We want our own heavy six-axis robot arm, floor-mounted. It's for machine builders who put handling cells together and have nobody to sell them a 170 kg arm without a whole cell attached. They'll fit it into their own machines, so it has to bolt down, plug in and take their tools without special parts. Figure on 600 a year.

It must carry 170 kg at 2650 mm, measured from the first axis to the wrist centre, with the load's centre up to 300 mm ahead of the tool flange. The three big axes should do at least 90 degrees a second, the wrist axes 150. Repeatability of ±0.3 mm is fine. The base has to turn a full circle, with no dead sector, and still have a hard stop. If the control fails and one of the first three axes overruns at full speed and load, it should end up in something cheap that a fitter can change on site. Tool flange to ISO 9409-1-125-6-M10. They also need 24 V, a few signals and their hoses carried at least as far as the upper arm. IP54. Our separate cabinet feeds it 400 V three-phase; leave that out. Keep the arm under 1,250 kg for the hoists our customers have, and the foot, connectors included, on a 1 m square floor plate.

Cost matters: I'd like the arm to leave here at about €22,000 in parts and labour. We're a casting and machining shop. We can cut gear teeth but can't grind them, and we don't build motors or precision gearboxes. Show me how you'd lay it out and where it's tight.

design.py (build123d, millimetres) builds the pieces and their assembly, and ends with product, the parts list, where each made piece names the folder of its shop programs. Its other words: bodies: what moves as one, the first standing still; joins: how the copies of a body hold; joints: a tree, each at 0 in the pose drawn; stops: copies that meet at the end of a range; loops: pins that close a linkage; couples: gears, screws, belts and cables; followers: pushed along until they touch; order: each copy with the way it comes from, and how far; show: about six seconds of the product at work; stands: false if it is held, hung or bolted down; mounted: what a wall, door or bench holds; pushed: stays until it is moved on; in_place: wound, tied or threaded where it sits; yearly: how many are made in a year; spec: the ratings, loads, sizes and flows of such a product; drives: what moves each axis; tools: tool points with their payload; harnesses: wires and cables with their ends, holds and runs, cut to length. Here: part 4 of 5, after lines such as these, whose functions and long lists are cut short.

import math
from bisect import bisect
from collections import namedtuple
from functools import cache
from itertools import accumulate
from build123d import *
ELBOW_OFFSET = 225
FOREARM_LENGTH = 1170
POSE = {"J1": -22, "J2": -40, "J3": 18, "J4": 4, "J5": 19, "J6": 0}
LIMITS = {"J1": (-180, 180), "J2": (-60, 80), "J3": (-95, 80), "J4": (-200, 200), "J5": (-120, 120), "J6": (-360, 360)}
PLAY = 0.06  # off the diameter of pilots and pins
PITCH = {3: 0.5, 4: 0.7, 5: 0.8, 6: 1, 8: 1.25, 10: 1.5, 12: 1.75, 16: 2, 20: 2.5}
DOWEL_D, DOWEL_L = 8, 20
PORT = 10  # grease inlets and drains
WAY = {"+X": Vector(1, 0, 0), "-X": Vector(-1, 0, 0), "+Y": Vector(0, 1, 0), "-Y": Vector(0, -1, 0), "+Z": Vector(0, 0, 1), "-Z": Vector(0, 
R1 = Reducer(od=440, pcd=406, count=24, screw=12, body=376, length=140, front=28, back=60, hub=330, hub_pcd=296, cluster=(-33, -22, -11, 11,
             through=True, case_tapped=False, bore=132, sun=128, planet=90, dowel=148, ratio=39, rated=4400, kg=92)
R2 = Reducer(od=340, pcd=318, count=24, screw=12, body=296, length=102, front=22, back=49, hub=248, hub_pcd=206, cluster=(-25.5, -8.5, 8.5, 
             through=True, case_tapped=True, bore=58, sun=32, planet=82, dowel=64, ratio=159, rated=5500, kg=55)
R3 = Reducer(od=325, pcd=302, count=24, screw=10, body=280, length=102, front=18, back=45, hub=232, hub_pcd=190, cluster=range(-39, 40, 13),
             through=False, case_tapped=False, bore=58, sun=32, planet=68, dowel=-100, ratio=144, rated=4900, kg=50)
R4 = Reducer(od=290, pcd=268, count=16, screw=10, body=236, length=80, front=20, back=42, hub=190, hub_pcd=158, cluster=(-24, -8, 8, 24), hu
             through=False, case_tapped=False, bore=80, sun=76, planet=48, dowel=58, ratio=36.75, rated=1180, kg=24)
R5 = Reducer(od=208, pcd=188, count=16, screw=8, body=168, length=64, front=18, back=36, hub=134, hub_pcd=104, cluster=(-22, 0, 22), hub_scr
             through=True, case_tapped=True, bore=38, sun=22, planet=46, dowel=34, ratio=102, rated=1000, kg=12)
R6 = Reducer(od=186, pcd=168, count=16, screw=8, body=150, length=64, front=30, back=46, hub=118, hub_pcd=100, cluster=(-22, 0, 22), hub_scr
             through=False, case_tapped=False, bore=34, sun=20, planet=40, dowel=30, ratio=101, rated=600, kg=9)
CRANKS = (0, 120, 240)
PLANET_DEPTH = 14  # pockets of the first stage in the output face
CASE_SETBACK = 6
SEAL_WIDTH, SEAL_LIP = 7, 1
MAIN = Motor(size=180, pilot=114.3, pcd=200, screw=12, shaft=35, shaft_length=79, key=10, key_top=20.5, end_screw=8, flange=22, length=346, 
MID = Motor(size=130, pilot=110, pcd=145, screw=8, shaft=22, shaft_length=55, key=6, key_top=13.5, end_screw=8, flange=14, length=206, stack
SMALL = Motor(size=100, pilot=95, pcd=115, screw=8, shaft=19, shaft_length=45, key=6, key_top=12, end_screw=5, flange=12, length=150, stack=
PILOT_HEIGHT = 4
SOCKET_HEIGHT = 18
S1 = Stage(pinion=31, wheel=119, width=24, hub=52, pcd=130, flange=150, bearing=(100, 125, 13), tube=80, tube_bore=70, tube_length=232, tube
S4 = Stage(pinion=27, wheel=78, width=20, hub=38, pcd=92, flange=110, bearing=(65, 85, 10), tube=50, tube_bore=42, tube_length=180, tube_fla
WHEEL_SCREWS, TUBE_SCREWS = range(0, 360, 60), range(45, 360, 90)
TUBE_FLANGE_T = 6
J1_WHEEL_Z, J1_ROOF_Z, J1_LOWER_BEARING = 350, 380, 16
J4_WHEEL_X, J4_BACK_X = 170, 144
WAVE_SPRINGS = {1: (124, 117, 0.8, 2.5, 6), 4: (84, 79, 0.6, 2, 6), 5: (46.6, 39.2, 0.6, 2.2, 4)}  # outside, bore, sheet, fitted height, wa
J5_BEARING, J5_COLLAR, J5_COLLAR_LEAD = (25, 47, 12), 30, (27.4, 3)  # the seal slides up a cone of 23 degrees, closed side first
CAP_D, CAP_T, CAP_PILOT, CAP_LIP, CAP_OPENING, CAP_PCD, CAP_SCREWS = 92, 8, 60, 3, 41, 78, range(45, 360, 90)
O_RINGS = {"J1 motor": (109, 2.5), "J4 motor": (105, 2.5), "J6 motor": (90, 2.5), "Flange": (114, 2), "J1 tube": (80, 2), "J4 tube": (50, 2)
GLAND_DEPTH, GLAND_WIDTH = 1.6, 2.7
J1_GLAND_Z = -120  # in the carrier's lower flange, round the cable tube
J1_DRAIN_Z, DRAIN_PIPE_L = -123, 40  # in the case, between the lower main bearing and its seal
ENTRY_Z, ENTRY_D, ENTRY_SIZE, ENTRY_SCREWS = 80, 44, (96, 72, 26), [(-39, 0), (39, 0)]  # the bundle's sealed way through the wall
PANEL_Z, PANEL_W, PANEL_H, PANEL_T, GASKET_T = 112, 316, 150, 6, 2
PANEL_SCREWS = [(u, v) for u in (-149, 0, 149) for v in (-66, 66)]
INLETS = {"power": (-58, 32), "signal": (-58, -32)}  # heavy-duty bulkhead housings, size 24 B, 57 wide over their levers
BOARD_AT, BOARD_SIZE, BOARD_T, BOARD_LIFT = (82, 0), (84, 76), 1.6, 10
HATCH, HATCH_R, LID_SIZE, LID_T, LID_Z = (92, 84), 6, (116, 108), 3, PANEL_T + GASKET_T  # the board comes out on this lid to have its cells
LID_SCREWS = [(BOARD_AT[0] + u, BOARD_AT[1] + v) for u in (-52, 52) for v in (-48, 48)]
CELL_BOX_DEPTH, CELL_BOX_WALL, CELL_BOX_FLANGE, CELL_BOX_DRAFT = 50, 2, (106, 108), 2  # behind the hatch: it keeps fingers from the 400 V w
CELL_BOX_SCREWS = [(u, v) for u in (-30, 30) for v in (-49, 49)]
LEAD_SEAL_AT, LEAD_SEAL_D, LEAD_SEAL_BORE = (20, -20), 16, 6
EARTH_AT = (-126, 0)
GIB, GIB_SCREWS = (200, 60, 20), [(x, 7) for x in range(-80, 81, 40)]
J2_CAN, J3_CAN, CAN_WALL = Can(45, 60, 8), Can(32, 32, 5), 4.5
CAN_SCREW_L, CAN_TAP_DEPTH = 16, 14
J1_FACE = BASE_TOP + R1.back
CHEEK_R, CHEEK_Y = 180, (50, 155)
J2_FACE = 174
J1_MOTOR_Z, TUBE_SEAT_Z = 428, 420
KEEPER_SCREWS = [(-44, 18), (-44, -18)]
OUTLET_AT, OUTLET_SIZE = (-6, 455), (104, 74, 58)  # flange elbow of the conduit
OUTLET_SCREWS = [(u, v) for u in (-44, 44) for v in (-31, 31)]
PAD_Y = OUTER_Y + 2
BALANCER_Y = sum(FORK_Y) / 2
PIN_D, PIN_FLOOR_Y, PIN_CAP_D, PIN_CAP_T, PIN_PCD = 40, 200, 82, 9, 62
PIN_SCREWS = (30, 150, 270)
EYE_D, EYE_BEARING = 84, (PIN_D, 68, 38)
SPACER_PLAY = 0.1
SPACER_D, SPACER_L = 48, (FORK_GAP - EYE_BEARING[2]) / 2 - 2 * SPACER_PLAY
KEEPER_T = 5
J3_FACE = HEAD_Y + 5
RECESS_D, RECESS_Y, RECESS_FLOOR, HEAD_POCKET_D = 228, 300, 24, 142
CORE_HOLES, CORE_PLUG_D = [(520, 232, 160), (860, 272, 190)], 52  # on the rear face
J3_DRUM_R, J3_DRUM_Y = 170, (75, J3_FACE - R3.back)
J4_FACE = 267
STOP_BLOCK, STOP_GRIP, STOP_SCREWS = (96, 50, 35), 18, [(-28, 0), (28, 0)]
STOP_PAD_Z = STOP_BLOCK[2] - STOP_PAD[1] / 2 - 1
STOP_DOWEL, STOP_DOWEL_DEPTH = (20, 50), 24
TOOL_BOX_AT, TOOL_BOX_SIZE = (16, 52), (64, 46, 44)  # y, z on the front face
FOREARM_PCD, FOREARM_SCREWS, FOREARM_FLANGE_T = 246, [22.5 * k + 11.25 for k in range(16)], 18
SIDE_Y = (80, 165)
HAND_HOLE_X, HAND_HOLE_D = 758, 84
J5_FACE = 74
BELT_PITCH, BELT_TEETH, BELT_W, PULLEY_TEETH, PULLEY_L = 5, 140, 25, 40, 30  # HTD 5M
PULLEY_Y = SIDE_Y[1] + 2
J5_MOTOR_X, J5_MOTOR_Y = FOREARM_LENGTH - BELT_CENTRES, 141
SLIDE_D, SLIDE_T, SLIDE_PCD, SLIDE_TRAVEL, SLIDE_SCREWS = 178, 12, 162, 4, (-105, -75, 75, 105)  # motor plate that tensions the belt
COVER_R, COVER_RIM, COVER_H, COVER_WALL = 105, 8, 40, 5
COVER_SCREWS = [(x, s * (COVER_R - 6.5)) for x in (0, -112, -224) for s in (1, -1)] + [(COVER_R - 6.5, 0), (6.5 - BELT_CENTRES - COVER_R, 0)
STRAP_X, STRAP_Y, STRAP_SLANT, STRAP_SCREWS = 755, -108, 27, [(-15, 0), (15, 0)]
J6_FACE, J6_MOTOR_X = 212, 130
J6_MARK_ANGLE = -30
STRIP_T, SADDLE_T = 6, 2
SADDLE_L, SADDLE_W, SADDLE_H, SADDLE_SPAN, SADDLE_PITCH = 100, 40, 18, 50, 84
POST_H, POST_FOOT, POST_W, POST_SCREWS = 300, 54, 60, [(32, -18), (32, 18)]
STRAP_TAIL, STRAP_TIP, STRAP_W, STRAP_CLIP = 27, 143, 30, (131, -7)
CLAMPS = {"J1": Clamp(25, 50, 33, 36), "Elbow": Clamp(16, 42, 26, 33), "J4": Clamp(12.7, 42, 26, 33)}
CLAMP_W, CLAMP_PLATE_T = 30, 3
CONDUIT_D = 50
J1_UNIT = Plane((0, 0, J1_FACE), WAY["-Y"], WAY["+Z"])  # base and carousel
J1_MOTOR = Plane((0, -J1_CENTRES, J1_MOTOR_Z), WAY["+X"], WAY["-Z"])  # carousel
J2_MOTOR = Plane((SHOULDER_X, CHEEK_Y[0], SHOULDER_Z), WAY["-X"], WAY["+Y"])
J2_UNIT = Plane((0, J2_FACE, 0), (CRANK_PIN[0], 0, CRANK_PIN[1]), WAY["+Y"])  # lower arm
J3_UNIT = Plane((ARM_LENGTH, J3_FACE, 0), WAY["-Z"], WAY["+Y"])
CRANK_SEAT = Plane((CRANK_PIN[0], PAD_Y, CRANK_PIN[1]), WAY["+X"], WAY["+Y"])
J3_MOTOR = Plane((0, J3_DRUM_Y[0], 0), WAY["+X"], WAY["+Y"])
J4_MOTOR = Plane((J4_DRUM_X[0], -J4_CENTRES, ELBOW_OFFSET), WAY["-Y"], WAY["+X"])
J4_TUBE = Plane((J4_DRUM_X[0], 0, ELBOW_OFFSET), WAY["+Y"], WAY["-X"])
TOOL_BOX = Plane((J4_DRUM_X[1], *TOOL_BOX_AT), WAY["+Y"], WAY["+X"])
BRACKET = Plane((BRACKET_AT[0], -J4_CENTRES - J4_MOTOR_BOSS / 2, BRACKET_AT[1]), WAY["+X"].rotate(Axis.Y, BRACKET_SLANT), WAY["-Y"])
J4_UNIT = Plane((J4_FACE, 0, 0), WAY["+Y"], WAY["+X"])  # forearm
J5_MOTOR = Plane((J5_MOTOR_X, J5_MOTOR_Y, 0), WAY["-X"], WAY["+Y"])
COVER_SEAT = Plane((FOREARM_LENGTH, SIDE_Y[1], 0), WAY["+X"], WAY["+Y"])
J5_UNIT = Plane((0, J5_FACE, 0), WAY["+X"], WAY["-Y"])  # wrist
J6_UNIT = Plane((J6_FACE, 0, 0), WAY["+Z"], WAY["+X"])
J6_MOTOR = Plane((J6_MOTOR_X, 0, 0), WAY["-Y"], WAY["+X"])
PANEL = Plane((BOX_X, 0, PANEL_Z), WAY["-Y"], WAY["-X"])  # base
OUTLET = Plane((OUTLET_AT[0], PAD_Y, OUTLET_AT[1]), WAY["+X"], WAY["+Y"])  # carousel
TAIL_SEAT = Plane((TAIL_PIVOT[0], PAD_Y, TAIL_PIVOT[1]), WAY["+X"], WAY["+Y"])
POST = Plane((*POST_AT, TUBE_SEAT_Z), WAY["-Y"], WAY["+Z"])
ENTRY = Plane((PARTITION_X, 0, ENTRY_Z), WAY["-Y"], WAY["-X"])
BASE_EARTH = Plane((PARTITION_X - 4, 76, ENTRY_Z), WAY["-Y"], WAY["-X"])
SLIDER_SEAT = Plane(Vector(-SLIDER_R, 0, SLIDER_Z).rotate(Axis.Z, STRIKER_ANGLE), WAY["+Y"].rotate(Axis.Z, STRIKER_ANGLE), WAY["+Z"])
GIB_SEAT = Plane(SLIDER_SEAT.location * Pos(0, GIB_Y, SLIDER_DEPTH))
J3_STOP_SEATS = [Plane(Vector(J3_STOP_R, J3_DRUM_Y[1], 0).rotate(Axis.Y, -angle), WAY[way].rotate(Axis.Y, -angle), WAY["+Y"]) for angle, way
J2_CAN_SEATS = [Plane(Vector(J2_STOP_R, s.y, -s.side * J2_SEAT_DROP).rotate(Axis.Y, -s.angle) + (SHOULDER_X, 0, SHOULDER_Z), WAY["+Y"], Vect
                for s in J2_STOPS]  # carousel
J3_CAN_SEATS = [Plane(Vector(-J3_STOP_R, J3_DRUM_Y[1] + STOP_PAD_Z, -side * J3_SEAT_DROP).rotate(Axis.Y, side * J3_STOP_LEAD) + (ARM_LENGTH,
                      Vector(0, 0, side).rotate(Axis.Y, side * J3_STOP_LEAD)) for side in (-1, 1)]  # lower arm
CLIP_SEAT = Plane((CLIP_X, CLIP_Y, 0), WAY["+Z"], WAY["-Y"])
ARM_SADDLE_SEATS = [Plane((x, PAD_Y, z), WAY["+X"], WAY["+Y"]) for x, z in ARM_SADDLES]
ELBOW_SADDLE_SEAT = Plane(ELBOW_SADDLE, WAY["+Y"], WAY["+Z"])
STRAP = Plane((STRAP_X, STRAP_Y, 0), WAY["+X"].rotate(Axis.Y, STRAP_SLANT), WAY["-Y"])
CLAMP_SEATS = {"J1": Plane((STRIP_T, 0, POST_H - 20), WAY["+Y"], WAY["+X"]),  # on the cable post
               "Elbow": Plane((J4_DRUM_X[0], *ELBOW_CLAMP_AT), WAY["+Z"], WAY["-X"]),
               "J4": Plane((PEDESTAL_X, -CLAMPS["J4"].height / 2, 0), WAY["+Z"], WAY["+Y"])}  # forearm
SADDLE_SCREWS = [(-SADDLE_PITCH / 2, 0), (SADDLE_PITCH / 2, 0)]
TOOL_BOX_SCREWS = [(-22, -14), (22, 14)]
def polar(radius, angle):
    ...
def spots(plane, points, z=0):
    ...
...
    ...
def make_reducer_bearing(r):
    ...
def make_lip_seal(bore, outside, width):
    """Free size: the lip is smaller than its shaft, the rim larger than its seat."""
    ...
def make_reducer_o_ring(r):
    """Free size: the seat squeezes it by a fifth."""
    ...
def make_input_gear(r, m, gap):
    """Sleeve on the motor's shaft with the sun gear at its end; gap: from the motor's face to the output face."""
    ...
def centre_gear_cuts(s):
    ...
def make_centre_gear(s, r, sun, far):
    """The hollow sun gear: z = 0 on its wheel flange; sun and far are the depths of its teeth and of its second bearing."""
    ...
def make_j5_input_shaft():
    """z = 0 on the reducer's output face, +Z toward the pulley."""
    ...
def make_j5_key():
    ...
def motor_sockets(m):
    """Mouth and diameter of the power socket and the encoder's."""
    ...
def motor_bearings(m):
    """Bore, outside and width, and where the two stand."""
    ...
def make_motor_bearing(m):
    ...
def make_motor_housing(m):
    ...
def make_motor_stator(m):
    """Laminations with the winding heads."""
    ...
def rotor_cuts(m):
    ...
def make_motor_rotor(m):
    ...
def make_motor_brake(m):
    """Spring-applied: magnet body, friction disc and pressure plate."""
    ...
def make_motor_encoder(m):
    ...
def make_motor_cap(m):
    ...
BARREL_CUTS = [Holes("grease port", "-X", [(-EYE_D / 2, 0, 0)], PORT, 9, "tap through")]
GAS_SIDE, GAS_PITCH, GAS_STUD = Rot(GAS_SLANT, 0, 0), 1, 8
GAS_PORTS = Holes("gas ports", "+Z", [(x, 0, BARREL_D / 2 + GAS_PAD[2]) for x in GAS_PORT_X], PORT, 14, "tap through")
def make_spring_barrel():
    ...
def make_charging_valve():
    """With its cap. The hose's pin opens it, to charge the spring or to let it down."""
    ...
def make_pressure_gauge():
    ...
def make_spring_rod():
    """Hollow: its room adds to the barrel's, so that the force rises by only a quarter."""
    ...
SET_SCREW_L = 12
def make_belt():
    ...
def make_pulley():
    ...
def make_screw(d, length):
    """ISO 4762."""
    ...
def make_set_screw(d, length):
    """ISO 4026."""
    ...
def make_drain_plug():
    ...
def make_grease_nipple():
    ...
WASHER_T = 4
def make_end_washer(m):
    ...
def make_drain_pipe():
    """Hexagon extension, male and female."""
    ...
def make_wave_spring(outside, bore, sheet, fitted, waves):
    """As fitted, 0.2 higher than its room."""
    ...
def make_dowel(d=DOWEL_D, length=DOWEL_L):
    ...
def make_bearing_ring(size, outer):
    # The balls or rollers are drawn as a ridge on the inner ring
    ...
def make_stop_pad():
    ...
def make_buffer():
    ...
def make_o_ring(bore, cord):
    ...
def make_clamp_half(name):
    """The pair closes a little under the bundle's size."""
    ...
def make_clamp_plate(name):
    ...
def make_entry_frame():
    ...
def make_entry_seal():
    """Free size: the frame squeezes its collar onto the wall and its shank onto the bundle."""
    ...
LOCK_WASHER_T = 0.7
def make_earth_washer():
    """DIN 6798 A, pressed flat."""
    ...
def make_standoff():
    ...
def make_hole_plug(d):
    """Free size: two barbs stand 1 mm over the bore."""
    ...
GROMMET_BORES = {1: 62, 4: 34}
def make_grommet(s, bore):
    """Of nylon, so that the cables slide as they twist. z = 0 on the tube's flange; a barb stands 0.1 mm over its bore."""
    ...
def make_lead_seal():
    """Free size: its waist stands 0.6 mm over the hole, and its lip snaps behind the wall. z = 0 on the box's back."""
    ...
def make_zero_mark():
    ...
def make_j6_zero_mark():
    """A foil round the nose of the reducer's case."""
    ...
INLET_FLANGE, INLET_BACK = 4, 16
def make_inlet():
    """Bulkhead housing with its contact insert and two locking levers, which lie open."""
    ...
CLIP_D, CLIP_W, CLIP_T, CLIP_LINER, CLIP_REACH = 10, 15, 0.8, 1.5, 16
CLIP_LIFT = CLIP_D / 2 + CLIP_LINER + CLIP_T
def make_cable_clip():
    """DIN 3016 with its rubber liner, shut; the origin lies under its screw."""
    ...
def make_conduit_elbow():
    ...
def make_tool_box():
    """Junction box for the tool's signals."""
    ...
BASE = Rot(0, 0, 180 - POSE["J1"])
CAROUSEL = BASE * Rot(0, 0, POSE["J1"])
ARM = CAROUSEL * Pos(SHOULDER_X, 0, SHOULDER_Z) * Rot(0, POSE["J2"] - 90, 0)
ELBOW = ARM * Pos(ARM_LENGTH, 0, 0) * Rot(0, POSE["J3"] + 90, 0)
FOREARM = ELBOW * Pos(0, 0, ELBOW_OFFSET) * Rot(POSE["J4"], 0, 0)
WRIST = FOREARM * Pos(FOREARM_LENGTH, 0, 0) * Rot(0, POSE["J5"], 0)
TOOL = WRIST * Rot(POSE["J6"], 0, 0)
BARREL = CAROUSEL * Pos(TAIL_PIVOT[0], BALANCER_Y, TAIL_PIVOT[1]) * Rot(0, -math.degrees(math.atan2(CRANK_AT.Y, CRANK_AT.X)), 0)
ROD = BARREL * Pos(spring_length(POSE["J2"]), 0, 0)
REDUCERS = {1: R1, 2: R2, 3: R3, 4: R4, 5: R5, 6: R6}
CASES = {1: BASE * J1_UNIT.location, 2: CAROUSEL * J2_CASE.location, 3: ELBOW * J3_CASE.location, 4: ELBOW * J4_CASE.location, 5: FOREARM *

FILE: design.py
HUBS = {1: CAROUSEL * J1_UNIT.location, 2: ARM * J2_UNIT.location, 3: ARM * J3_UNIT.location, 4: FOREARM * J4_UNIT.location, 5: WRIST * J5_UNIT.location, 6: TOOL * J6_UNIT.location}
MOTORS = {1: CAROUSEL * J1_MOTOR.location, 2: CAROUSEL * J2_MOTOR.location, 3: ELBOW * J3_MOTOR.location, 4: ELBOW * J4_MOTOR.location, 5: FOREARM * J5_MOTOR.location, 6: WRIST * J6_MOTOR.location}
ROTORS = {**MOTORS, 1: MOTORS[1] * Rot(0, 0, 90), 5: MOTORS[5] * Rot(0, 0, 180)}  # a gap of each pinion faces a tooth of its wheel
J1_CENTRE = CAROUSEL * J1_UNIT.offset(J1_WHEEL_Z - J1_FACE).location
J4_CENTRE = ELBOW * Plane((J4_WHEEL_X, 0, ELBOW_OFFSET), WAY["-Y"], WAY["-X"]).location
J5_INPUT = FOREARM * COVER_SEAT.offset(J5_FACE - SIDE_Y[1]).location * Rot(0, 0, 180)
GAPS = {2: J2_FACE - CHEEK_Y[0], 3: J3_FACE - J3_DRUM_Y[0], 6: J6_FACE - J6_MOTOR_X}
FLIP = Rot(180, 0, 0)
PANEL_AT, COVER_AT = BASE * PANEL.location, FOREARM * COVER_SEAT.location
LID_AT = PANEL_AT * Pos(0, 0, LID_Z)
CELL_BOX_AT = PANEL_AT * Pos(*BOARD_AT, -GASKET_T) * FLIP
LEAD_SEAL_PLACE = CELL_BOX_AT * Pos(*LEAD_SEAL_AT, CELL_BOX_DEPTH + CELL_BOX_WALL)
TAIL_AT, CRANK_PIN_AT, OUTLET_PLACE = CAROUSEL * TAIL_SEAT.location, ARM * CRANK_SEAT.location, CAROUSEL * OUTLET.location
TUBES = {1: CAROUSEL * Pos(0, 0, TUBE_SEAT_Z), 4: ELBOW * J4_TUBE.location}
PULLEYS = [ROTORS[5] * Pos(0, 0, PULLEY_Y - J5_MOTOR_Y), J5_INPUT * Pos(0, 0, PULLEY_Y - J5_FACE)]
J1_BEARINGS = [J1_CENTRE * Pos(0, 0, z) for z in (J1_FACE - J1_LOWER_BEARING - S1.bearing[2] - J1_WHEEL_Z, S1.width + WHEEL_HUB)]
J4_BEARINGS = [J4_CENTRE * Pos(0, 0, z) for z in (S4.width + WHEEL_HUB, J4_WHEEL_X - J4_FACE - S4.bearing[2])]
J5_BEARINGS = [J5_INPUT * Pos(0, 0, z - J5_BEARING[2]) for z in (R5.length, SIDE_Y[1] - CAP_LIP - J5_FACE)]
SADDLES = [*(ARM * seat.location for seat in ARM_SADDLE_SEATS), ELBOW * ELBOW_SADDLE_SEAT.location]
STRAP_AT, BRACKET_PLACE = FOREARM * STRAP.location, ELBOW * BRACKET.location
CLIPS = [WRIST * CLIP_SEAT.location, STRAP_AT * Pos(*STRAP_CLIP, STRIP_T) * Rot(0, 0, 90)]
POST_PLACE, ENTRY_AT = CAROUSEL * POST.location, BASE * ENTRY.location
CLAMP_AT = {name: link * CLAMP_SEATS[name].location for name, link in zip(CLAMPS, (POST_PLACE, ELBOW, FOREARM))}
GAS_FITTINGS = [BARREL * GAS_SIDE * Pos(p) for p in GAS_PORTS.points]
SLIDER_AT, GIB_AT = BASE * SLIDER_SEAT.location, BASE * GIB_SEAT.location
J3_STOPS = [ELBOW * seat.location for seat in J3_STOP_SEATS]
J2_CANS, J3_CANS = [CAROUSEL * seat.location for seat in J2_CAN_SEATS], [ARM * seat.location for seat in J3_CAN_SEATS]
CRUSH_TUBES = [SLIDER_AT * facing(f.way, f.at).location for f in STOP_SLIDER_CUTS if isinstance(f, Seat)]
STOP_PADS = [block * facing("+X", (STOP_BLOCK[0] / 2, 0, STOP_PAD_Z)).location for block in J3_STOPS]
EYE_BEARINGS = [pin * Pos(0, 0, BALANCER_Y - PAD_Y - EYE_BEARING[2] / 2) for pin in (TAIL_AT, CRANK_PIN_AT)]
DRAIN_PIPE_AT = CASES[1] * facing("+X", case_cuts(R1)[1].points[0]).location
EARTHS = [PANEL_AT * Pos(*EARTH_AT) * FLIP, BASE * BASE_EARTH.location]
PORTS = [[link * facing(way, p).location for p in points] for link, way, points in (
    (CAROUSEL, "+Z", J1_PORTS), (CAROUSEL, "-Y", J2_PORTS), (ELBOW, "-Y", J3_PORTS), (ELBOW, "-X", J4_PORTS), (FOREARM, "+Y", J5_PORTS))]
NIPPLES = [*(pair[0] for pair in PORTS), MOTORS[6] * facing("+X", J6_INLET).location, BARREL * facing("-X", BARREL_CUTS[0].points[0]).location, CRANK_PIN_AT * Pos(0, 0, PIN_CAP_T)]


def placed(piece, places):
    return [place * piece for place in places]


def screws(d, length, place, points, from_below=False):
    return placed(make_screw(d, length), [place * Pos(p) * (FLIP if from_below else Pos()) for p in points])


def stacked(place, heights):
    return [place * Pos(0, 0, z) for z in heights]


def main_bearings(k):
    return placed(make_reducer_bearing(REDUCERS[k]), stacked(CASES[k], inside(REDUCERS[k]).bearings))


def discs(k):
    return placed(make_reducer_disc(REDUCERS[k]), stacked(HUBS[k], inside(REDUCERS[k]).discs))


def cranks(k):
    return placed(make_reducer_crank(REDUCERS[k]), [HUBS[k] * Pos(polar(inside(REDUCERS[k]).crank, a)) for a in CRANKS])


def clamp_halves(name):
    return placed(make_clamp_half(name), [CLAMP_AT[name], CLAMP_AT[name] * Pos(0, 0, CLAMPS[name].height) * FLIP])


def clamp_plate(name):
    return CLAMP_AT[name] * Pos(0, 0, CLAMPS[name].height) * make_clamp_plate(name)


def clamp_screws(name, length):
    return screws(6, length, CLAMP_AT[name], clamp_spots(name, z=CLAMPS[name].height + CLAMP_PLATE_T))


def output_seal(k):
    r = REDUCERS[k]
    return CASES[k] * Pos(0, 0, -CASE_SETBACK) * FLIP * make_lip_seal(r.hub - PLAY, inside(r).outer, SEAL_WIDTH)


if __name__ == "__main__":
    XY = Plane.XY
    mains, mids = [MOTORS[k] for k in (1, 2, 3)], [MOTORS[k] for k in (4, 5)]
    assembly = Compound(children=[
        BASE * make_base(),  # Base-1
        CAROUSEL * make_carousel(),  # Carousel-1
        ARM * make_lower_arm(),  # Lower arm-1
        ELBOW * make_elbow_housing(),  # Elbow housing-1
        HUBS[4] * make_forearm_adapter(),  # Forearm adapter-1
        FOREARM * make_forearm(),  # Forearm-1
        COVER_AT * make_belt_cover(),  # Belt cover-1
        WRIST * make_wrist_body(),  # Wrist body-1
        MOTORS[6] * make_j6_motor_flange(),  # J6 motor flange-1
        HUBS[6] * make_tool_flange(),  # Tool flange-1
        CASES[1] * make_reducer_case(R1),  # J1 reducer case-1
        HUBS[1] * make_reducer_carrier(R1),  # J1 carrier-1
        *discs(1),  # J1 cycloid disc
        *cranks(1),  # J1 crankshaft
        *main_bearings(1),  # J1 main bearing
        output_seal(1),  # J1 output seal-1
        CASES[1] * Pos(0, 0, -R1.length) * make_lip_seal(R1.hub - PLAY, inside(R1).outer, SEAL_WIDTH),  # J1 output seal-2
        CASES[1] * make_reducer_o_ring(R1),  # J1 O ring-1
        CASES[2] * make_reducer_case(R2),  # J2 reducer case-1
        HUBS[2] * make_reducer_carrier(R2),  # J2 carrier-1
        *discs(2),  # J2 cycloid disc
        *cranks(2),  # J2 crankshaft
        *main_bearings(2),  # J2 main bearing
        output_seal(2),  # J2 output seal-1
        CASES[2] * make_reducer_o_ring(R2),  # J2 O ring-1
        CASES[3] * make_reducer_case(R3),  # J3 reducer case-1
        HUBS[3] * make_reducer_carrier(R3),  # J3 carrier-1
        *discs(3),  # J3 cycloid disc
        *cranks(3),  # J3 crankshaft
        *main_bearings(3),  # J3 main bearing
        output_seal(3),  # J3 output seal-1
        CASES[3] * make_reducer_o_ring(R3),  # J3 O ring-1
        CASES[4] * make_reducer_case(R4),  # J4 reducer case-1
        HUBS[4] * make_reducer_carrier(R4),  # J4 carrier-1
        *discs(4),  # J4 cycloid disc
        *cranks(4),  # J4 crankshaft
        *main_bearings(4),  # J4 main bearing
        output_seal(4),  # J4 output seal-1
        CASES[4] * make_reducer_o_ring(R4),  # J4 O ring-1
        CASES[5] * make_reducer_case(R5),  # J5 reducer case-1
        HUBS[5] * make_reducer_carrier(R5),  # J5 carrier-1
        *discs(5),  # J5 cycloid disc
        *cranks(5),  # J5 crankshaft
        *main_bearings(5),  # J5 main bearing
        output_seal(5),  # J5 output seal-1
        CASES[5] * make_reducer_o_ring(R5),  # J5 O ring-1
        CASES[6] * make_reducer_case(R6),  # J6 reducer case-1
        HUBS[6] * make_reducer_carrier(R6),  # J6 carrier-1
        *discs(6),  # J6 cycloid disc
        *cranks(6),  # J6 crankshaft
        *main_bearings(6),  # J6 main bearing
        output_seal(6),  # J6 output seal-1
        CASES[6] * make_reducer_o_ring(R6),  # J6 O ring-1
        J1_CENTRE * make_centre_gear(S1, R1, J1_WHEEL_Z - J1_FACE + 1, J1_WHEEL_Z - J1_FACE + J1_LOWER_BEARING),  # J1 input gear-1
        MOTORS[2] * make_input_gear(R2, MAIN, GAPS[2]),  # J2 input gear-1
        MOTORS[3] * make_input_gear(R3, MAIN, GAPS[3]),  # J3 input gear-1
        J4_CENTRE * make_centre_gear(S4, R4, J4_FACE - J4_WHEEL_X - PLANET_DEPTH + 1, J4_FACE - J4_WHEEL_X),  # J4 input gear-1
        J5_INPUT * make_j5_input_shaft(),  # J5 input gear-1
        MOTORS[6] * make_input_gear(R6, SMALL, GAPS[6]),  # J6 input gear-1
        *placed(make_motor_housing(MAIN), mains),  # Main motor housing
        *placed(make_motor_stator(MAIN), mains),  # Main motor stator
        *placed(make_motor_rotor(MAIN), [ROTORS[k] for k in (1, 2, 3)]),  # Main motor rotor
        *placed(make_motor_bearing(MAIN), [p for m in mains for p in stacked(m, motor_bearings(MAIN)[3])]),  # Main motor bearing
        *placed(make_motor_brake(MAIN), mains),  # Main motor brake

        *placed(make_motor_encoder(MAIN), mains),  # Main motor encoder
        *placed(make_motor_cap(MAIN), mains),  # Main motor cap
        *placed(make_motor_housing(MID), mids),  # Wrist motor housing
        *placed(make_motor_stator(MID), mids),  # Wrist motor stator
        *placed(make_motor_rotor(MID), [ROTORS[k] for k in (4, 5)]),  # Wrist motor rotor
        *placed(make_motor_bearing(MID), [p for m in mids for p in stacked(m, motor_bearings(MID)[3])]),  # Wrist motor bearing
        *placed(make_motor_brake(MID), mids),  # Wrist motor brake
        *placed(make_motor_encoder(MID), mids),  # Wrist motor encoder
        *placed(make_motor_cap(MID), mids),  # Wrist motor cap
        MOTORS[6] * make_motor_housing(SMALL),  # Flange motor housing-1
        MOTORS[6] * make_motor_stator(SMALL),  # Flange motor stator-1
        MOTORS[6] * make_motor_rotor(SMALL),  # Flange motor rotor-1
        *placed(make_motor_bearing(SMALL), stacked(MOTORS[6], motor_bearings(SMALL)[3])),  # Flange motor bearing
        MOTORS[6] * make_motor_brake(SMALL),  # Flange motor brake-1
        MOTORS[6] * make_motor_encoder(SMALL),  # Flange motor encoder-1
        MOTORS[6] * make_motor_cap(SMALL),  # Flange motor cap-1
        ROTORS[1] * make_j1_pinion(),  # J1 pinion-1
        J1_CENTRE * make_j1_wheel(),  # J1 wheel-1
        TUBES[1] * make_j1_cable_tube(),  # J1 cable tube-1
        ROTORS[4] * make_j4_pinion(),  # J4 pinion-1
        J4_CENTRE * make_j4_wheel(),  # J4 wheel-1
        TUBES[4] * make_j4_cable_tube(),  # J4 cable tube-1
        *placed(make_grommet(S1, GROMMET_BORES[1]), [TUBES[1] * Pos(0, 0, TUBE_FLANGE_T), TUBES[1] * Pos(0, 0, -S1.tube_length) * FLIP]),  # J1 grommet
        *placed(make_grommet(S4, GROMMET_BORES[4]), [TUBES[4] * Pos(0, 0, TUBE_FLANGE_T), TUBES[4] * Pos(0, 0, -S4.tube_length) * FLIP]),  # J4 grommet
        ROTORS[1] * make_end_washer(MAIN),  # J1 end washer-1
        ROTORS[4] * make_end_washer(MID),  # J4 end washer-1
        *placed(make_bearing_ring(S1.bearing, False), J1_BEARINGS),  # J1 inner ring
        *placed(make_bearing_ring(S1.bearing, True), J1_BEARINGS),  # J1 outer ring
        *placed(make_bearing_ring(S4.bearing, False), J4_BEARINGS),  # J4 inner ring
        *placed(make_bearing_ring(S4.bearing, True), J4_BEARINGS),  # J4 outer ring
        J1_BEARINGS[1] * Pos(0, 0, S1.bearing[2]) * make_wave_spring(*WAVE_SPRINGS[1]),  # J1 wave spring-1
        HUBS[4] * Pos(0, 0, S4.bearing[2]) * make_wave_spring(*WAVE_SPRINGS[4]),  # J4 wave spring-1
        J5_BEARINGS[0] * FLIP * make_wave_spring(*WAVE_SPRINGS[5]),  # J5 wave spring-1
        COVER_AT * make_bearing_cap(),  # Bearing cap-1
        COVER_AT * Pos(0, 0, -CAP_T - GLAND_DEPTH / 2) * make_o_ring(*O_RINGS["J5 cap"]),  # J5 cap O ring-1
        *placed(make_bearing_ring(J5_BEARING, False), J5_BEARINGS),  # J5 inner ring
        *placed(make_bearing_ring(J5_BEARING, True), J5_BEARINGS),  # J5 outer ring
        HUBS[4] * Pos(0, 0, ADAPTER_TOP) * FLIP * make_lip_seal(*TUBE_SEAL),  # J4 tube seal-1
        COVER_AT * Pos(0, 0, SEAL_WIDTH - CAP_L) * FLIP * make_lip_seal(J5_COLLAR, J5_BEARING[1], SEAL_WIDTH),  # J5 shaft seal-1
        MOTORS[1] * Pos(0, 0, PILOT_HEIGHT + 1) * make_o_ring(*O_RINGS["J1 motor"]),  # J1 motor O ring-1
        MOTORS[4] * Pos(0, 0, PILOT_HEIGHT + 1) * make_o_ring(*O_RINGS["J4 motor"]),  # J4 motor O ring-1
        MOTORS[6] * Pos(0, 0, PILOT_HEIGHT + 1) * make_o_ring(*O_RINGS["J6 motor"]),  # J6 motor O ring-1
        *placed(make_o_ring(*O_RINGS["Flange"]), [MOTORS[k] * Pos(0, 0, GLAND_DEPTH / 2) for k in (2, 3)]),  # Flange O ring
        HUBS[1] * Pos(0, 0, J1_GLAND_Z) * make_o_ring(*O_RINGS["J1 tube"]),  # J1 bore O ring-1
        TUBES[1] * Pos(0, 0, -GLAND_DEPTH / 2) * make_o_ring(*O_RINGS["J1 tube"]),  # J1 tube O ring-1
        TUBES[4] * Pos(0, 0, -GLAND_DEPTH / 2) * make_o_ring(*O_RINGS["J4 tube"]),  # J4 tube O ring-1
        J5_INPUT * make_j5_key(),  # J5 key-1
        MOTORS[5] * make_motor_plate(),  # Motor plate-1
        *placed(make_pulley(), PULLEYS),  # Pulley
        *placed(make_set_screw(6, SET_SCREW_L), [p * Pos(MID.key_top + SET_SCREW_L, 0, PULLEY_L / 2) * Rot(0, 90, 0) for p in PULLEYS]),  # Pulley set screw
        COVER_AT * Pos(0, 0, PULLEY_Y - SIDE_Y[1] + (PULLEY_L - BELT_W) / 2) * make_belt(),  # Belt-1
        BARREL * make_spring_barrel(),  # Balancer barrel-1
        ROD * make_spring_rod(),  # Balancer rod-1
        GAS_FITTINGS[0] * make_charging_valve(),  # Charging valve-1
        GAS_FITTINGS[1] * make_pressure_gauge(),  # Pressure gauge-1
        *placed(make_bearing_ring(EYE_BEARING, False), EYE_BEARINGS),  # Eye inner ring
        *placed(make_bearing_ring(EYE_BEARING, True), EYE_BEARINGS),  # Eye outer ring
        TAIL_AT * make_tail_pin(),  # Tail pin-1
        CRANK_PIN_AT * make_crank_pin(),  # Crank pin-1
        TAIL_AT * make_keeper_plate(),  # Keeper plate-1
        *placed(make_eye_spacer(), [p for eye in EYE_BEARINGS for p in stacked(eye, (-SPACER_L - SPACER_PLAY, EYE_BEARING[2] + SPACER_PLAY))]),  # Eye spacer
        *placed(make_j2_crush_can(), J2_CANS),  # J2 crush can
        *placed(make_buffer(), [can * Pos(0, 0, J2_CAN.length) for can in J2_CANS]),  # J2 buffer
        *placed(make_j3_crush_can(), J3_CANS),  # J3 crush can
        SLIDER_AT * make_stop_slider(),  # Stop slider-1
        *placed(make_crush_tube(), CRUSH_TUBES),  # Crush tube
        GIB_AT * make_gib(),  # Gib-1
        *placed(make_stop_block(), J3_STOPS),  # Stop block
        *placed(make_dowel(*STOP_DOWEL), [block * Pos(0, 0, -STOP_DOWEL_DEPTH) for block in J3_STOPS]),  # Stop dowel
        *placed(make_stop_pad(), STOP_PADS),  # Stop pad
        *placed(make_zero_mark(), [CAROUSEL * ZERO_MARK.location, ARM * ARM_MARK.location]),  # Zero mark
        CASES[6] * Rot(0, 0, J6_MARK_ANGLE) * make_j6_zero_mark(),  # J6 zero mark-1
        *placed(make_hole_plug(CORE_PLUG_D), [ARM * Pos(p) for p in CORE_HOLES]),  # Core plug
        *placed(make_set_screw(PORT, VENT_PLUG_L), [ARM * facing("+Y", p).location for p in ARM_VENTS]),  # Vent plug
        COVER_AT * Pos(HAND_HOLE_X - FOREARM_LENGTH, 0, 0) * make_hole_plug(HAND_HOLE_D),  # Hand hole plug-1
        *placed(make_grease_nipple(), NIPPLES),  # Grease nipple
        *placed(make_drain_plug(), [*(pair[1] for pair in PORTS), DRAIN_PIPE_AT * Pos(0, 0, DRAIN_PIPE_L)]),  # Drain plug
        DRAIN_PIPE_AT * make_drain_pipe(),  # Drain pipe-1
        HUBS[6] * facing("+X", J6_DRAIN).location * Pos(0, 0, -0.2) * make_set_screw(PORT, FLUSH_PLUG_L),  # Flush plug-1
        *placed(make_dowel(), [HUBS[k] * Pos(dowel_spot(r, XY, -DOWEL_L / 2)[0]) for k, r in REDUCERS.items()]),  # Dowel
        PANEL_AT * Pos(0, 0, -GASKET_T) * make_panel_gasket(),  # Panel gasket-1
        PANEL_AT * make_connector_panel(),  # Connector panel-1
        PANEL_AT * Pos(*INLETS["power"], PANEL_T) * make_inlet(),  # Power inlet-1
        PANEL_AT * Pos(*INLETS["signal"], PANEL_T) * make_inlet(),  # Signal inlet-1
        PANEL_AT * Pos(0, 0, PANEL_T) * make_lid_gasket(),  # Lid gasket-1
        LID_AT * make_battery_lid(),  # Battery lid-1
        LID_AT * Pos(*BOARD_AT, -BOARD_LIFT) * FLIP * make_battery_board(),  # Battery board-1
        *placed(make_standoff(), [LID_AT * Pos(*p, -BOARD_LIFT) for p in BOARD_SPOTS]),  # Standoff
        CELL_BOX_AT * Pos(0, 0, -GASKET_T) * make_box_gasket(),  # Box gasket-1
        CELL_BOX_AT * make_battery_box(),  # Battery box-1
        LEAD_SEAL_PLACE * make_lead_seal(),  # Lead seal-1
        *placed(make_cable_saddle(), SADDLES),  # Cable saddle
        POST_PLACE * make_cable_post(),  # Cable post-1
        STRAP_AT * make_cable_strap(),  # Cable strap-1
        BRACKET_PLACE * make_hose_bracket(),  # Hose bracket-1
        *placed(make_cable_clip(), CLIPS),  # Cable clip
        ENTRY_AT * make_entry_frame(),  # Entry frame-1
        ENTRY_AT * make_entry_seal(),  # Entry seal-1
        *clamp_halves("J1"),  # J1 clamp half
        clamp_plate("J1"),  # J1 clamp plate-1
        *clamp_halves("Elbow"),  # Elbow clamp half
        clamp_plate("Elbow"),  # Elbow clamp plate-1
        *clamp_halves("J4"),  # J4 clamp half
        clamp_plate("J4"),  # J4 clamp plate-1
        OUTLET_PLACE * make_conduit_elbow(),  # Conduit elbow-1
        ELBOW * TOOL_BOX.location * make_tool_box(),  # Tool box-1
        *screws(12, 55, CASES[1], case_circle(R1, XY, -R1.front)),  # J1 case screw
        *screws(12, 150, HUBS[1], hub_circle(R1, XY, R1.hub_screw + 1 - R1.length), True),  # J1 carrier screw
        *screws(12, 100, CASES[2], case_circle(R2, XY, -GAPS[2]), True),  # J2 case screw
        *screws(16, 110, HUBS[2], hub_circle(R2, XY, R2.hub_screw + 1 - R2.length), True),  # J2 carrier screw
        *screws(10, 45, CASES[3], case_circle(R3, XY, -R3.front)),  # J3 case screw
        *screws(12, 90, HUBS[3], hub_circle(R3, XY, RECESS_Y - J3_FACE)),  # J3 carrier screw
        *screws(10, 40, CASES[4], case_circle(R4, XY, -R4.front)),  # J4 case screw
        *screws(10, 30, HUBS[4], hub_circle(R4, XY, ADAPTER_GRIP)),  # J4 carrier screw
        *screws(10, 40, HUBS[4], circle_of(XY, FOREARM_PCD, FOREARM_SCREWS, ADAPTER_T + FOREARM_FLANGE_T)),  # Forearm screw
        *screws(8, 60, CASES[5], case_circle(R5, XY, J5_FACE - SIDE_Y[1] + 9), True),  # J5 case screw
        *screws(10, 70, HUBS[5], hub_circle(R5, XY, R5.hub_screw + 1 - R5.length), True),  # J5 carrier screw
        *screws(8, 60, CASES[6], case_circle(R6, XY, -R6.front)),  # J6 case screw
        *screws(8, 30, HUBS[6], hub_circle(R6, XY, TOOL_GRIP)),  # J6 carrier screw
        *[s for m in mains for s in screws(12, 40, m, motor_circle(MAIN, XY, -MAIN.flange), True)],  # Main motor screw
        *screws(8, 30, MOTORS[4], motor_circle(MID, XY, -MID.flange), True),  # J4 motor screw
        *screws(8, 25, MOTORS[5], motor_circle(MID, XY, -MID.flange), True),  # J5 motor screw
        *screws(8, 25, MOTORS[6], motor_circle(SMALL, XY, -SMALL.flange), True),  # J6 motor screw
        *[s for k, m in ((1, MAIN), (4, MID)) for s in screws(8, 20, ROTORS[k], [(0, 0, m.shaft_length + 0.5 + WASHER_T)])],  # Pinion screw
        *screws(8, 50, MOTORS[2], [(0, 0, GAPS[2] - 3 - MAIN.end_screw)]),  # J2 gear screw
        *screws(8, 80, MOTORS[3], [(0, 0, GAPS[3] - 3 - MAIN.end_screw)]),  # J3 gear screw
        *screws(5, 40, MOTORS[6], [(0, 0, GAPS[6] - 3 - SMALL.end_screw)]),  # J6 gear screw
        *[s for place, stage in ((J1_CENTRE, S1), (J4_CENTRE, S4)) for s in screws(6, 25, place, circle_of(XY, stage.pcd, WHEEL_SCREWS, WHEEL_GRIP))],  # Wheel screw
        *[s for k, stage in ((1, S1), (4, S4)) for s in screws(5, 16, TUBES[k], circle_of(XY, stage.tube_pcd, TUBE_SCREWS, TUBE_FLANGE_T))],  # Tube screw
        *screws(6, 25, MOTORS[5], circle_of(XY, SLIDE_PCD, SLIDE_SCREWS, SLIDE_T)),  # Motor plate screw
        *screws(5, 20, COVER_AT, spots(XY, COVER_SCREWS, COVER_RIM + 2)),  # Cover screw
        *screws(6, 12, CRANK_PIN_AT, circle_of(XY, PIN_PCD, PIN_SCREWS, 3)),  # Crank pin screw
        *screws(6, 16, TAIL_AT, spots(XY, TAIL_PIN_SCREWS, KEEPER_T)),  # Tail pin screw
        *screws(10, 20, TAIL_AT, spots(XY, KEEPER_SCREWS, KEEPER_T)),  # Keeper screw
        *screws(6, 16, PANEL_AT, spots(XY, PANEL_SCREWS, PANEL_T)),  # Panel screw
        *screws(4, 10, PANEL_AT, spots(XY, INLET_SPOTS, PANEL_T + INLET_FLANGE)),  # Inlet screw
        *placed(make_earth_washer(), EARTHS),  # Earth lock washer
        *[s for place in EARTHS for s in screws(6, 8, place, [(0, 0, LOCK_WASHER_T)])],  # Earth screw
        *screws(4, 10, LID_AT, spots(XY, LID_SCREWS, LID_T)),  # Lid screw
        *screws(3, 8, LID_AT, spots(XY, BOARD_SPOTS, LID_T)),  # Standoff screw
        *screws(3, 6, LID_AT, spots(XY, BOARD_SPOTS, -BOARD_LIFT - BOARD_T), True),  # Board screw
        *screws(3, 8, CELL_BOX_AT, spots(XY, CELL_BOX_SCREWS, CELL_BOX_WALL)),  # Battery box screw
        *[s for saddle in SADDLES for s in screws(6, 12, saddle, spots(XY, SADDLE_SCREWS, SADDLE_T))],  # Saddle screw
        *screws(8, 20, POST_PLACE, spots(XY, POST_SCREWS, STRIP_T)),  # Post screw
        *screws(6, 16, STRAP_AT, spots(XY, STRAP_SCREWS, STRIP_T)),  # Strap screw
        *screws(6, 16, BRACKET_PLACE, spots(XY, STRAP_SCREWS, STRIP_T)),  # Bracket screw
        *screws(5, 12, CLIPS[0], [(0, 0, 2 * CLIP_T)]),  # Clip screw
        *screws(5, 8, CLIPS[1], [(0, 0, 2 * CLIP_T)]),  # Strap clip screw
        *screws(6, 35, ENTRY_AT, spots(XY, ENTRY_SCREWS, ENTRY_SIZE[2])),  # Entry screw
        *clamp_screws("J1", 45),  # J1 clamp screw
        *clamp_screws("Elbow", 45),  # Elbow clamp screw
        *clamp_screws("J4", 50),  # J4 clamp screw
        *screws(5, 12, COVER_AT, circle_of(XY, CAP_PCD, CAP_SCREWS, CAP_GRIP - CAP_T)),  # Bearing cap screw
        *screws(12, 40, GIB_AT, spots(XY, GIB_SCREWS, GIB[2])),  # Gib screw
        *[s for block in J3_STOPS for s in screws(16, 45, block, spots(XY, STOP_SCREWS, STOP_GRIP))],  # Stop screw
        *[s for can in J2_CANS for s in screws(J2_CAN.screw, CAN_SCREW_L, can, [(0, 0, CAN_WALL)])],  # J2 can thread lock screw
        *[s for can in J3_CANS for s in screws(J3_CAN.screw, CAN_SCREW_L, can, [(0, 0, CAN_WALL)])],  # J3 can thread lock screw
        *screws(5, 60, OUTLET_PLACE, spots(XY, OUTLET_SCREWS, OUTLET_SIZE[2] - 7)),  # Conduit elbow screw
        *screws(5, 45, ELBOW * TOOL_BOX.location, spots(XY, TOOL_BOX_SCREWS, TOOL_BOX_SIZE[2] - 8)),  # Tool box screw
    ])


# ======== The product
YELLOW, BLACK, DARK = "#f2b705 paint", "black paint", "blackened steel"


def point(place, at=(0, 0, 0)):
    return [round(v, 4) for v in (place * Pos(at)).position]


def toward(place, way="+Z"):
    return [round(v, 7) for v in (place * Pos(direction(way))).position - place.position]


def copies(name, first, last=None):
    return [f"{name}-{k}" for k in (range(first, last + 1) if last else range(1, first + 1))]


def made(name, material, finish, cuts=()):
    return {name: {"folder": name.lower().replace(" ", "_"), "material": material, "finish": finish, "threads": threads_of(cuts)}}


def unit(bought, finish, grams, material="steel", threads=(), **more):
    return {"bought": bought, "finish": finish, "grams": round(grams, 1 if grams < 1 else None), "material": material, "threads": list(threads), **more}


def stud(d, length, pitch=None):
    return [{"male": True, "d": d, "pitch": pitch or PITCH[d], "from": [0, 0, 0], "to": [0, 0, -length]}]


def reducer_pieces(k):
    r, grams = REDUCERS[k], REDUCERS[k].kg * 1000
    bearings = "taper roller main bearings" if k == 2 else "main bearings"
    name = f"{'hollow ' if k in (1, 4) else ''}cycloidal reducer with {bearings}, size {r.od}, ratio {r.ratio}, {r.rated} N m"
    return {f"J{k} reducer case": unit(name, YELLOW, 0.34 * grams, threads=threads_of(case_cuts(r))),
            f"J{k} carrier": unit(name, "steel", 0.414 * grams, threads=threads_of(carrier_cuts(r))),
            f"J{k} cycloid disc": unit(name, "ground steel", 0.06 * grams),
            f"J{k} crankshaft": unit(name, DARK, 0.014 * grams),
            f"J{k} main bearing": unit(name, "ground steel", 0.024 * grams),
            f"J{k} output seal": unit(name, "black rubber", 0.002 * grams, "rubber FKM"),
            f"J{k} O ring": unit(name, "black rubber", r.body / 35, "rubber NBR"),
            **({"J1 bore O ring": unit(name, "black rubber", 1, "rubber NBR")} if k == 1 else {}),
            f"J{k} input gear": unit(name, "steel", 0.024 * grams, threads=threads_of(centre_gear_cuts({1: S1, 4: S4}[k])) if k in (1, 4) else ())}


def motor_pieces(kind, m):
    grams, name = m.kg * 1000, f"AC servo motor, flange {m.size}, 400 V {m.kw} kW, {m.torque} N m at {m.amps} A, with shaft seal, 24 V brake and absolute encoder"
    return {f"{kind} motor housing": unit(name, BLACK, 0.2 * grams, "aluminium"),
            f"{kind} motor stator": unit(name, "copper", 0.42 * grams),
            f"{kind} motor rotor": unit(name, "steel", 0.22 * grams, threads=threads_of(rotor_cuts(m))),
            f"{kind} motor bearing": unit(name, "ground steel", 0.012 * grams),
            f"{kind} motor brake": unit(name, "zinc steel", 0.11 * grams),
            f"{kind} motor encoder": unit(name, "green plastic", 0.006 * grams, "PBT-GF30"),
            f"{kind} motor cap": unit(name, BLACK, 0.02 * grams, "aluminium")}


def clamp_pieces(name):
    c = CLAMPS[name]
    return {f"{name} clamp half": unit(f"clamp half DIN 3015-1, ribbed bore {c.bore}, screws {c.pitch} apart", "black plastic", c.length / 5, "PP"),
            f"{name} clamp plate": unit(f"cover plate DIN 3015-1, screws {c.pitch} apart", "zinc steel", 0.66 * c.length)}


# Screws by their job: size, number, finish. The yellow ones are painted over after tightening.
SCREWS = {"J1 case": ("M12x55", R1.count, DARK), "J1 carrier": ("M12x150", 3 * len(R1.cluster), DARK), "J2 case": ("M12x100", R2.count, DARK), "J2 carrier": ("M16x110", 3 * len(R2.cluster), DARK),
          "J3 case": ("M10x45", R3.count, YELLOW), "J3 carrier": ("M12x90", 3 * len(R3.cluster), YELLOW), "J4 case": ("M10x40", R4.count, YELLOW), "J4 carrier": ("M10x30", 3 * len(R4.cluster), DARK),
          "Forearm": ("M10x40", len(FOREARM_SCREWS), YELLOW), "J5 case": ("M8x60", R5.count, DARK), "J5 carrier": ("M10x70", 3 * len(R5.cluster), DARK), "J6 case": ("M8x60", R6.count, YELLOW),
          "J6 carrier": ("M8x30", 3 * len(R6.cluster), DARK), "Main motor": ("M12x40", 12, DARK), "J4 motor": ("M8x30", 4, DARK), "J5 motor": ("M8x25", 4, DARK), "J6 motor": ("M8x25", 4, DARK),
          "Pinion": ("M8x20", 2, DARK), "J2 gear": ("M8x50", 1, DARK), "J3 gear": ("M8x80", 1, DARK), "J6 gear": ("M5x40", 1, DARK), "Wheel": ("M6x25", 12, DARK), "Tube": ("M5x16", 8, DARK),
          "Motor plate": ("M6x25", 4, DARK), "Cover": ("M5x20", len(COVER_SCREWS), "zinc steel"), "Crank pin": ("M6x12", 3, DARK), "Tail pin": ("M6x16", 2, YELLOW), "Keeper": ("M10x20", 2, DARK),
          "Panel": ("M6x16", 6, DARK), "Inlet": ("M4x10", 8, "zinc steel"), "Earth": ("M6x8", 2, "zinc steel"), "Lid": ("M4x10", 4, "zinc steel"), "Battery box": ("M3x8", 4, "zinc steel"),
          "Standoff": ("M3x8", 4, "zinc steel"), "Board": ("M3x6", 4, "zinc steel"), "Clip": ("M5x12", 1, DARK), "Gib": ("M12x40", len(GIB_SCREWS), DARK), "Stop": ("M16x45", 4, DARK),
          "Saddle": ("M6x12", 2 * len(SADDLES), DARK), "Post": ("M8x20", 2, DARK), "Strap": ("M6x16", 2, DARK), "Conduit elbow": ("M5x60", 4, DARK), "Tool box": ("M5x45", 2, DARK),
          "Strap clip": ("M5x8", 1, DARK), "Entry": ("M6x35", 2, DARK), "J1 clamp": ("M6x45", 2, DARK), "Elbow clamp": ("M6x45", 2, DARK), "J4 clamp": ("M6x50", 2, DARK),
          "Bearing cap": ("M5x12", len(CAP_SCREWS), DARK), "Bracket": ("M6x16", 2, DARK), "J2 can thread lock": ("M8x16", 2, DARK), "J3 can thread lock": ("M5x16", 2, DARK)}

MOTOR_OF = {1: ("Main", 1, MAIN), 2: ("Main", 2, MAIN), 3: ("Main", 3, MAIN), 4: ("Wrist", 1, MID), 5: ("Wrist", 2, MID), 6: ("Flange", 1, SMALL)}


def all_screws(*jobs):
    return [name for job in jobs for name in copies(f"{job} screw", SCREWS[job][1])]


def case_of(k):
    return [f"J{k} reducer case-1", *copies(f"J{k} main bearing", 2), *copies(f"J{k} output seal", 2 if k == 1 else 1), f"J{k} O ring-1"]


def carrier_of(k):
    return [f"J{k} carrier-1", *copies(f"J{k} cycloid disc", 2), *copies(f"J{k} crankshaft", 3)]


def motor_part(k, part):
    return f"{MOTOR_OF[k][0]} motor {part}-{MOTOR_OF[k][1]}"


def stator_of(k):
    kind, n, _ = MOTOR_OF[k]
    return [*(motor_part(k, part) for part in ("housing", "stator", "brake", "encoder", "cap")), *copies(f"{kind} motor bearing", 2 * n - 1, 2 * n)]


def bearing(k, n):
    return [f"J{k} inner ring-{n}", f"J{k} outer ring-{n}"]


def clamp(name):
    return [*copies(f"{name} clamp half", 2), f"{name} clamp plate-1", *all_screws(f"{name} clamp")]


def put(names, place=None, way="+Z", travel=40):
    step = {"put": [names] if isinstance(names, str) else names}
    return step if place is None else {**step, "from": toward(place, way), "travel": travel}


def group(name, *steps):
    return {"group": name, "steps": list(steps)}


def reducer_group(k, *inside_it):
    """The dowel is pressed in on the bench, with the carrier's back on the anvil."""
    return group(f"J{k} reducer", put([*case_of(k), *carrier_of(k), *inside_it]), put(f"Dowel-{k}", HUBS[k]))


def motor_group(k, *on_shaft):
    return group(f"J{k} motor", put([*stator_of(k), motor_part(k, "rotor")]), *(put(name, MOTORS[k], "+Z", 110) for name in on_shaft))


def clamp_steps(name, *way_out):
    *parts, first, second = clamp(name)
    return [*({"put": [part], "path": [toward(CLAMP_AT[name], (0, 0, 60)), *way_out]} for part in parts), put([first, second], CLAMP_AT[name], travel=220 if way_out else 60)]


def can_steps(axis, places):
    return [put(f"{axis} {piece}-{k}", place, travel=70) for k, place in enumerate(places, 1) for piece in ("crush can", "can thread lock screw")]


def hinge(name, on, moves, place, way="+Z"):
    joint = {"name": name, "type": "hinge", "on": on, "moves": moves, "at": point(place), "axis": toward(place, way)}
    return {**joint, "range": [limit - POSE[name] for limit in LIMITS[name]]} if name in LIMITS else joint


def geared(follower, k, sense):
    return {"follows": follower, "drive": f"J{k}", "ratio": sense * REDUCERS[k].ratio, "between": [f"J{k} input gear-1", f"J{k} crankshaft-1"], "unit": True}


EFFICIENCY, PEAK = 0.85, 2.5
SPUR = {1: S1.wheel / S1.pinion, 4: S4.wheel / S4.pinion}
SPEEDS = {1: 120, 2: 110, 3: 120, 4: 168, 5: 170, 6: 280}  # at 3000 rpm at most, J6 at 5000


def geared_torque(k):
    return MOTOR_OF[k][2].torque * REDUCERS[k].ratio * SPUR.get(k, 1) * EFFICIENCY


# With the payload's centre 300 mm ahead of the flange, J3 bears up to 4050 N m and J2 10250. The balancer pushes with 50 to 64 kN and leaves the J2 drive 4900 at most.
# That push tilts the J2 reducer with 8700 N m at most, and J1 at its rated torque adds 3700: hence taper rollers, with 320 kN static rating each.
# A motor's kW hold without end. Its winding gives the rated torque up to the top speed (350 V of back EMF at 3000 rpm), for the second or so that a move lasts.
def drive(k):
    rated = min(REDUCERS[k].rated, geared_torque(k))
    return {"joint": f"J{k}", "by": [motor_part(k, "stator"), motor_part(k, "rotor")], "rated": round(rated), "peak": round(PEAK * rated), "speed": SPEEDS[k], "brake": True}


def go(seconds, **angles):
    return {"move": {name: angle - POSE[name] for name, angle in angles.items()}, "seconds": seconds}


# ======== Wiring
# The cabinet feeds two inlets on the base. For each of the six motors:
#   U, V, W, PE from its drive, 400 V, 18 to 21 A (J1 to J3) or about 6 A at the joint's rated torque, and its brake from a safety output, 24 V, 1 A: power inlet, six pins in turn, six loose cores;
#   5 V, 0.15 A, the RS-485 pair of its encoder and the screen: signal inlet, five pins in turn, one encoder cable, whose last pair goes straight to the battery board, 3.6 V.
# The tool's 24 V, 2 A and four signals run from the signal inlet to the box on the elbow. The stop circuit in the cabinet cuts the drives and the brake supply.
# The two earth screws of the power insert bond the base and the panel.
# The bundle lies 600 mm along J1 and 600 along J4, so it twists by 300 and 330 degrees a metre each way. The motors' fine-stranded cores bear 1100, the thin screened cables 340 and 360.
# J2 holds its worst load with 18.6 A. Its cores have the 4 mm2 that the plug takes at most, insulated with PTFE for 200 degrees C.
# Braid guards the main bundle and a closed sleeve each motor's branch; the cores are potted in the plugs and in the base's cable entry.
def socket(k, n):
    m = MOTOR_OF[k][2]
    at, d = motor_sockets(m)[n]
    end = {"on": motor_part(k, ("housing", "cap")[n]), "by": f"M{d} 8", "at": point(MOTORS[k], at), "out": toward(MOTORS[k], "+X"), "keyed": "marked with its axis and cut to length"}
    return {**end, "exit": toward(MOTORS[k], PLUG_EXITS[k][n])} if k in PLUG_EXITS else end


def inlet(name):
    return {"on": f"{name.capitalize()} inlet-1", "by": "ferrule", "at": point(PANEL_AT, (*INLETS[name], PANEL_T - INLET_BACK)), "out": toward(PANEL_AT, "-Z"), "row": toward(PANEL_AT, "+X"), "pitch": 2.4}


def tie(copy, link, at, along):
    return {"tie": copy, "at": point(link, at), "along": toward(link, along)}


def clamped(name):
    return {"by": f"{name} clamp half-2", "at": point(CLAMP_AT[name], (0, 0, CLAMPS[name].height / 2)), "along": toward(CLAMP_AT[name], "+Y")}


def clipped(n):
    return {"by": f"Cable clip-{n}", "at": point(CLIPS[n - 1], (-CLIP_REACH, 0, CLIP_LIFT)), "along": toward(CLIPS[n - 1], "+Y")}


def via(link, *points):
    return [point(link, p) for p in points]


def covered(cover, *way):
    return {"via": list(way), "cover": cover}


def cable(kind, d, start, first_pin, end, cores):
    return {"kind": kind, "d": d, "from": start, "to": end, "cores": [[net, str(first_pin + n), str(n + 1), colour, amps] for n, (net, colour, amps) in enumerate(cores)]}


def encoder_cores(k):
    return [(f"ENC{k}_+5V", "red 0.25 mm2", 0.15), (f"ENC{k}_GND", "black 0.25 mm2", 0.15), (f"DATA{k}+", "green 0.14 mm2", 0.02), (f"DATA{k}-", "yellow 0.14 mm2", 0.02),
            (f"ENC{k}_SCREEN", "clear 0.14 mm2", 0), (f"BAT{k}", "pink 0.14 mm2", 0.001), ("GND", "grey 0.14 mm2", 0.001)]


def motor_wires(k):
    """The 8-pole servo insert: 1 is U, 2 the leading earth contact, 3 W, 4 V; A and B (5 and 6 here) are the brake."""
    m = MOTOR_OF[k][2]
    size, amps = 4 if m is MAIN else 1, round(m.amps * drive(k)["rated"] / geared_torque(k), 1)
    cores = [(f"U{k}", size, "brown", amps), ("PE", size, "green-yellow", 0), (f"W{k}", size, "grey", amps), (f"V{k}", size, "black", amps), (f"BRAKE{k}+", 0.5, "red", 1), (f"BRAKE{k}-", 0.5, "blue", 1)]
    return [[net, f"power.{6 * k - 6 + pin}", f"motor{k}.{pin}", f"{mm2} mm2 PTFE flex 600 V {colour}", load] for pin, (net, mm2, colour, load) in enumerate(cores, 1)]


def encoder_cable(k):
    return cable("4x0.14 + 2x0.25 screened torsion robot cable, twisted pairs, 360 degrees a metre", 5, "jackets", 7 * k - 6, f"encoder{k}", encoder_cores(k))


def encoder_tails(k):
    """The cores beyond the end of the jacket."""
    pins = [*(f"signal.{5 * k - n}" for n in range(4, -1, -1)), f"battery.{2 * k - 1}", f"battery.{2 * k}"]
    return [[net, pin, f"jackets.{n}", colour, amps] for n, (pin, (net, colour, amps)) in enumerate(zip(pins, encoder_cores(k)), 7 * k - 6)]


PLUG_EXITS = {1: ("+Z", (0, 0.8, 0.6)), 2: ("-Y", "-Y"), 3: ("-Y", "-Y"), 5: ("+Z", (0, 0.6, 0.8)), 6: ("-Y", "-Y")}  # angled plugs of power and encoder
CONDUIT_LIFT = SADDLE_H + CONDUIT_D / 2
TOOL_CORES = [("TOOL24V", "brown 0.5 mm2", 2), ("TOOL0V", "blue 0.5 mm2", 2), ("OUT1", "white", 0.5), ("OUT2", "green", 0.5), ("IN1", "yellow", 0.01), ("IN2", "grey", 0.01),
              ("TOOL_SCREEN", "clear", 0)]
HARNESS = {
    "name": "Arm harness", "after": "Clip screw-1",
    "ends": {
        "power": inlet("power"), "signal": inlet("signal"), "battery": {"board": "Battery board-1", "ref": "J1", "fitted_in_place": True},
        "earth": {"on": "Earth screw-1", "by": "ring M6", "at": point(PANEL_AT, (*EARTH_AT, -LOCK_WASHER_T)), "out": toward(PANEL_AT, (1, 0, -1)), "row": toward(PANEL_AT, "-Z")},
        "frame": {"on": "Earth screw-2", "by": "ring M6", "at": point(EARTHS[1], (0, 0, LOCK_WASHER_T)), "out": toward(BASE, (-1, 1, 0)), "row": toward(BASE, "-X")},
        "jackets": {"by": "strip", "at": point(BASE, (-312, -2, 74)), "along": toward(BASE, (1, 0, 0.2))},
        **{f"{name}{k}": socket(k, n) for k in MOTORS for n, name in enumerate(("motor", "encoder"))},
        "tool": {"on": "Tool box-1", "by": "M23 8", "at": point(ELBOW * TOOL_BOX.location, (-TOOL_BOX_SIZE[0] / 2 - SOCKET_HEIGHT, 0, TOOL_BOX_SIZE[2] / 2)), "out": toward(ELBOW, "-Y"), "keyed": "signal insert"},
    },
    "holds": {
        "battery box": {"by": "Lead seal-1", "at": point(LEAD_SEAL_PLACE, (0, 0, -CELL_BOX_WALL)), "along": toward(CELL_BOX_AT, "+Z")},
        "base": {"by": "Entry seal-1", "at": point(ENTRY_AT, (0, 0, ENTRY_SIZE[2] / 2)), "along": toward(ENTRY_AT)},
        "post": clamped("J1"),
        "tail": {"by": "Conduit elbow-1", "at": point(OUTLET_PLACE, (OUTLET_SIZE[0] / 2 - 6, 0, OUTLET_SIZE[2] / 2)), "along": toward(OUTLET_PLACE, "+X")},
        "arm foot": tie("Cable saddle-1", SADDLES[0], (0, 0, CONDUIT_LIFT), "+X"),
        "arm head": tie("Cable saddle-2", SADDLES[1], (0, 0, CONDUIT_LIFT), "+X"),
        "elbow": tie("Cable saddle-3", SADDLES[2], (0, 0, CONDUIT_LIFT), "+X"),
        "elbow rear": clamped("Elbow"), "forearm": clamped("J4"), "mouth": clipped(2), "wrist": clipped(1),
    },
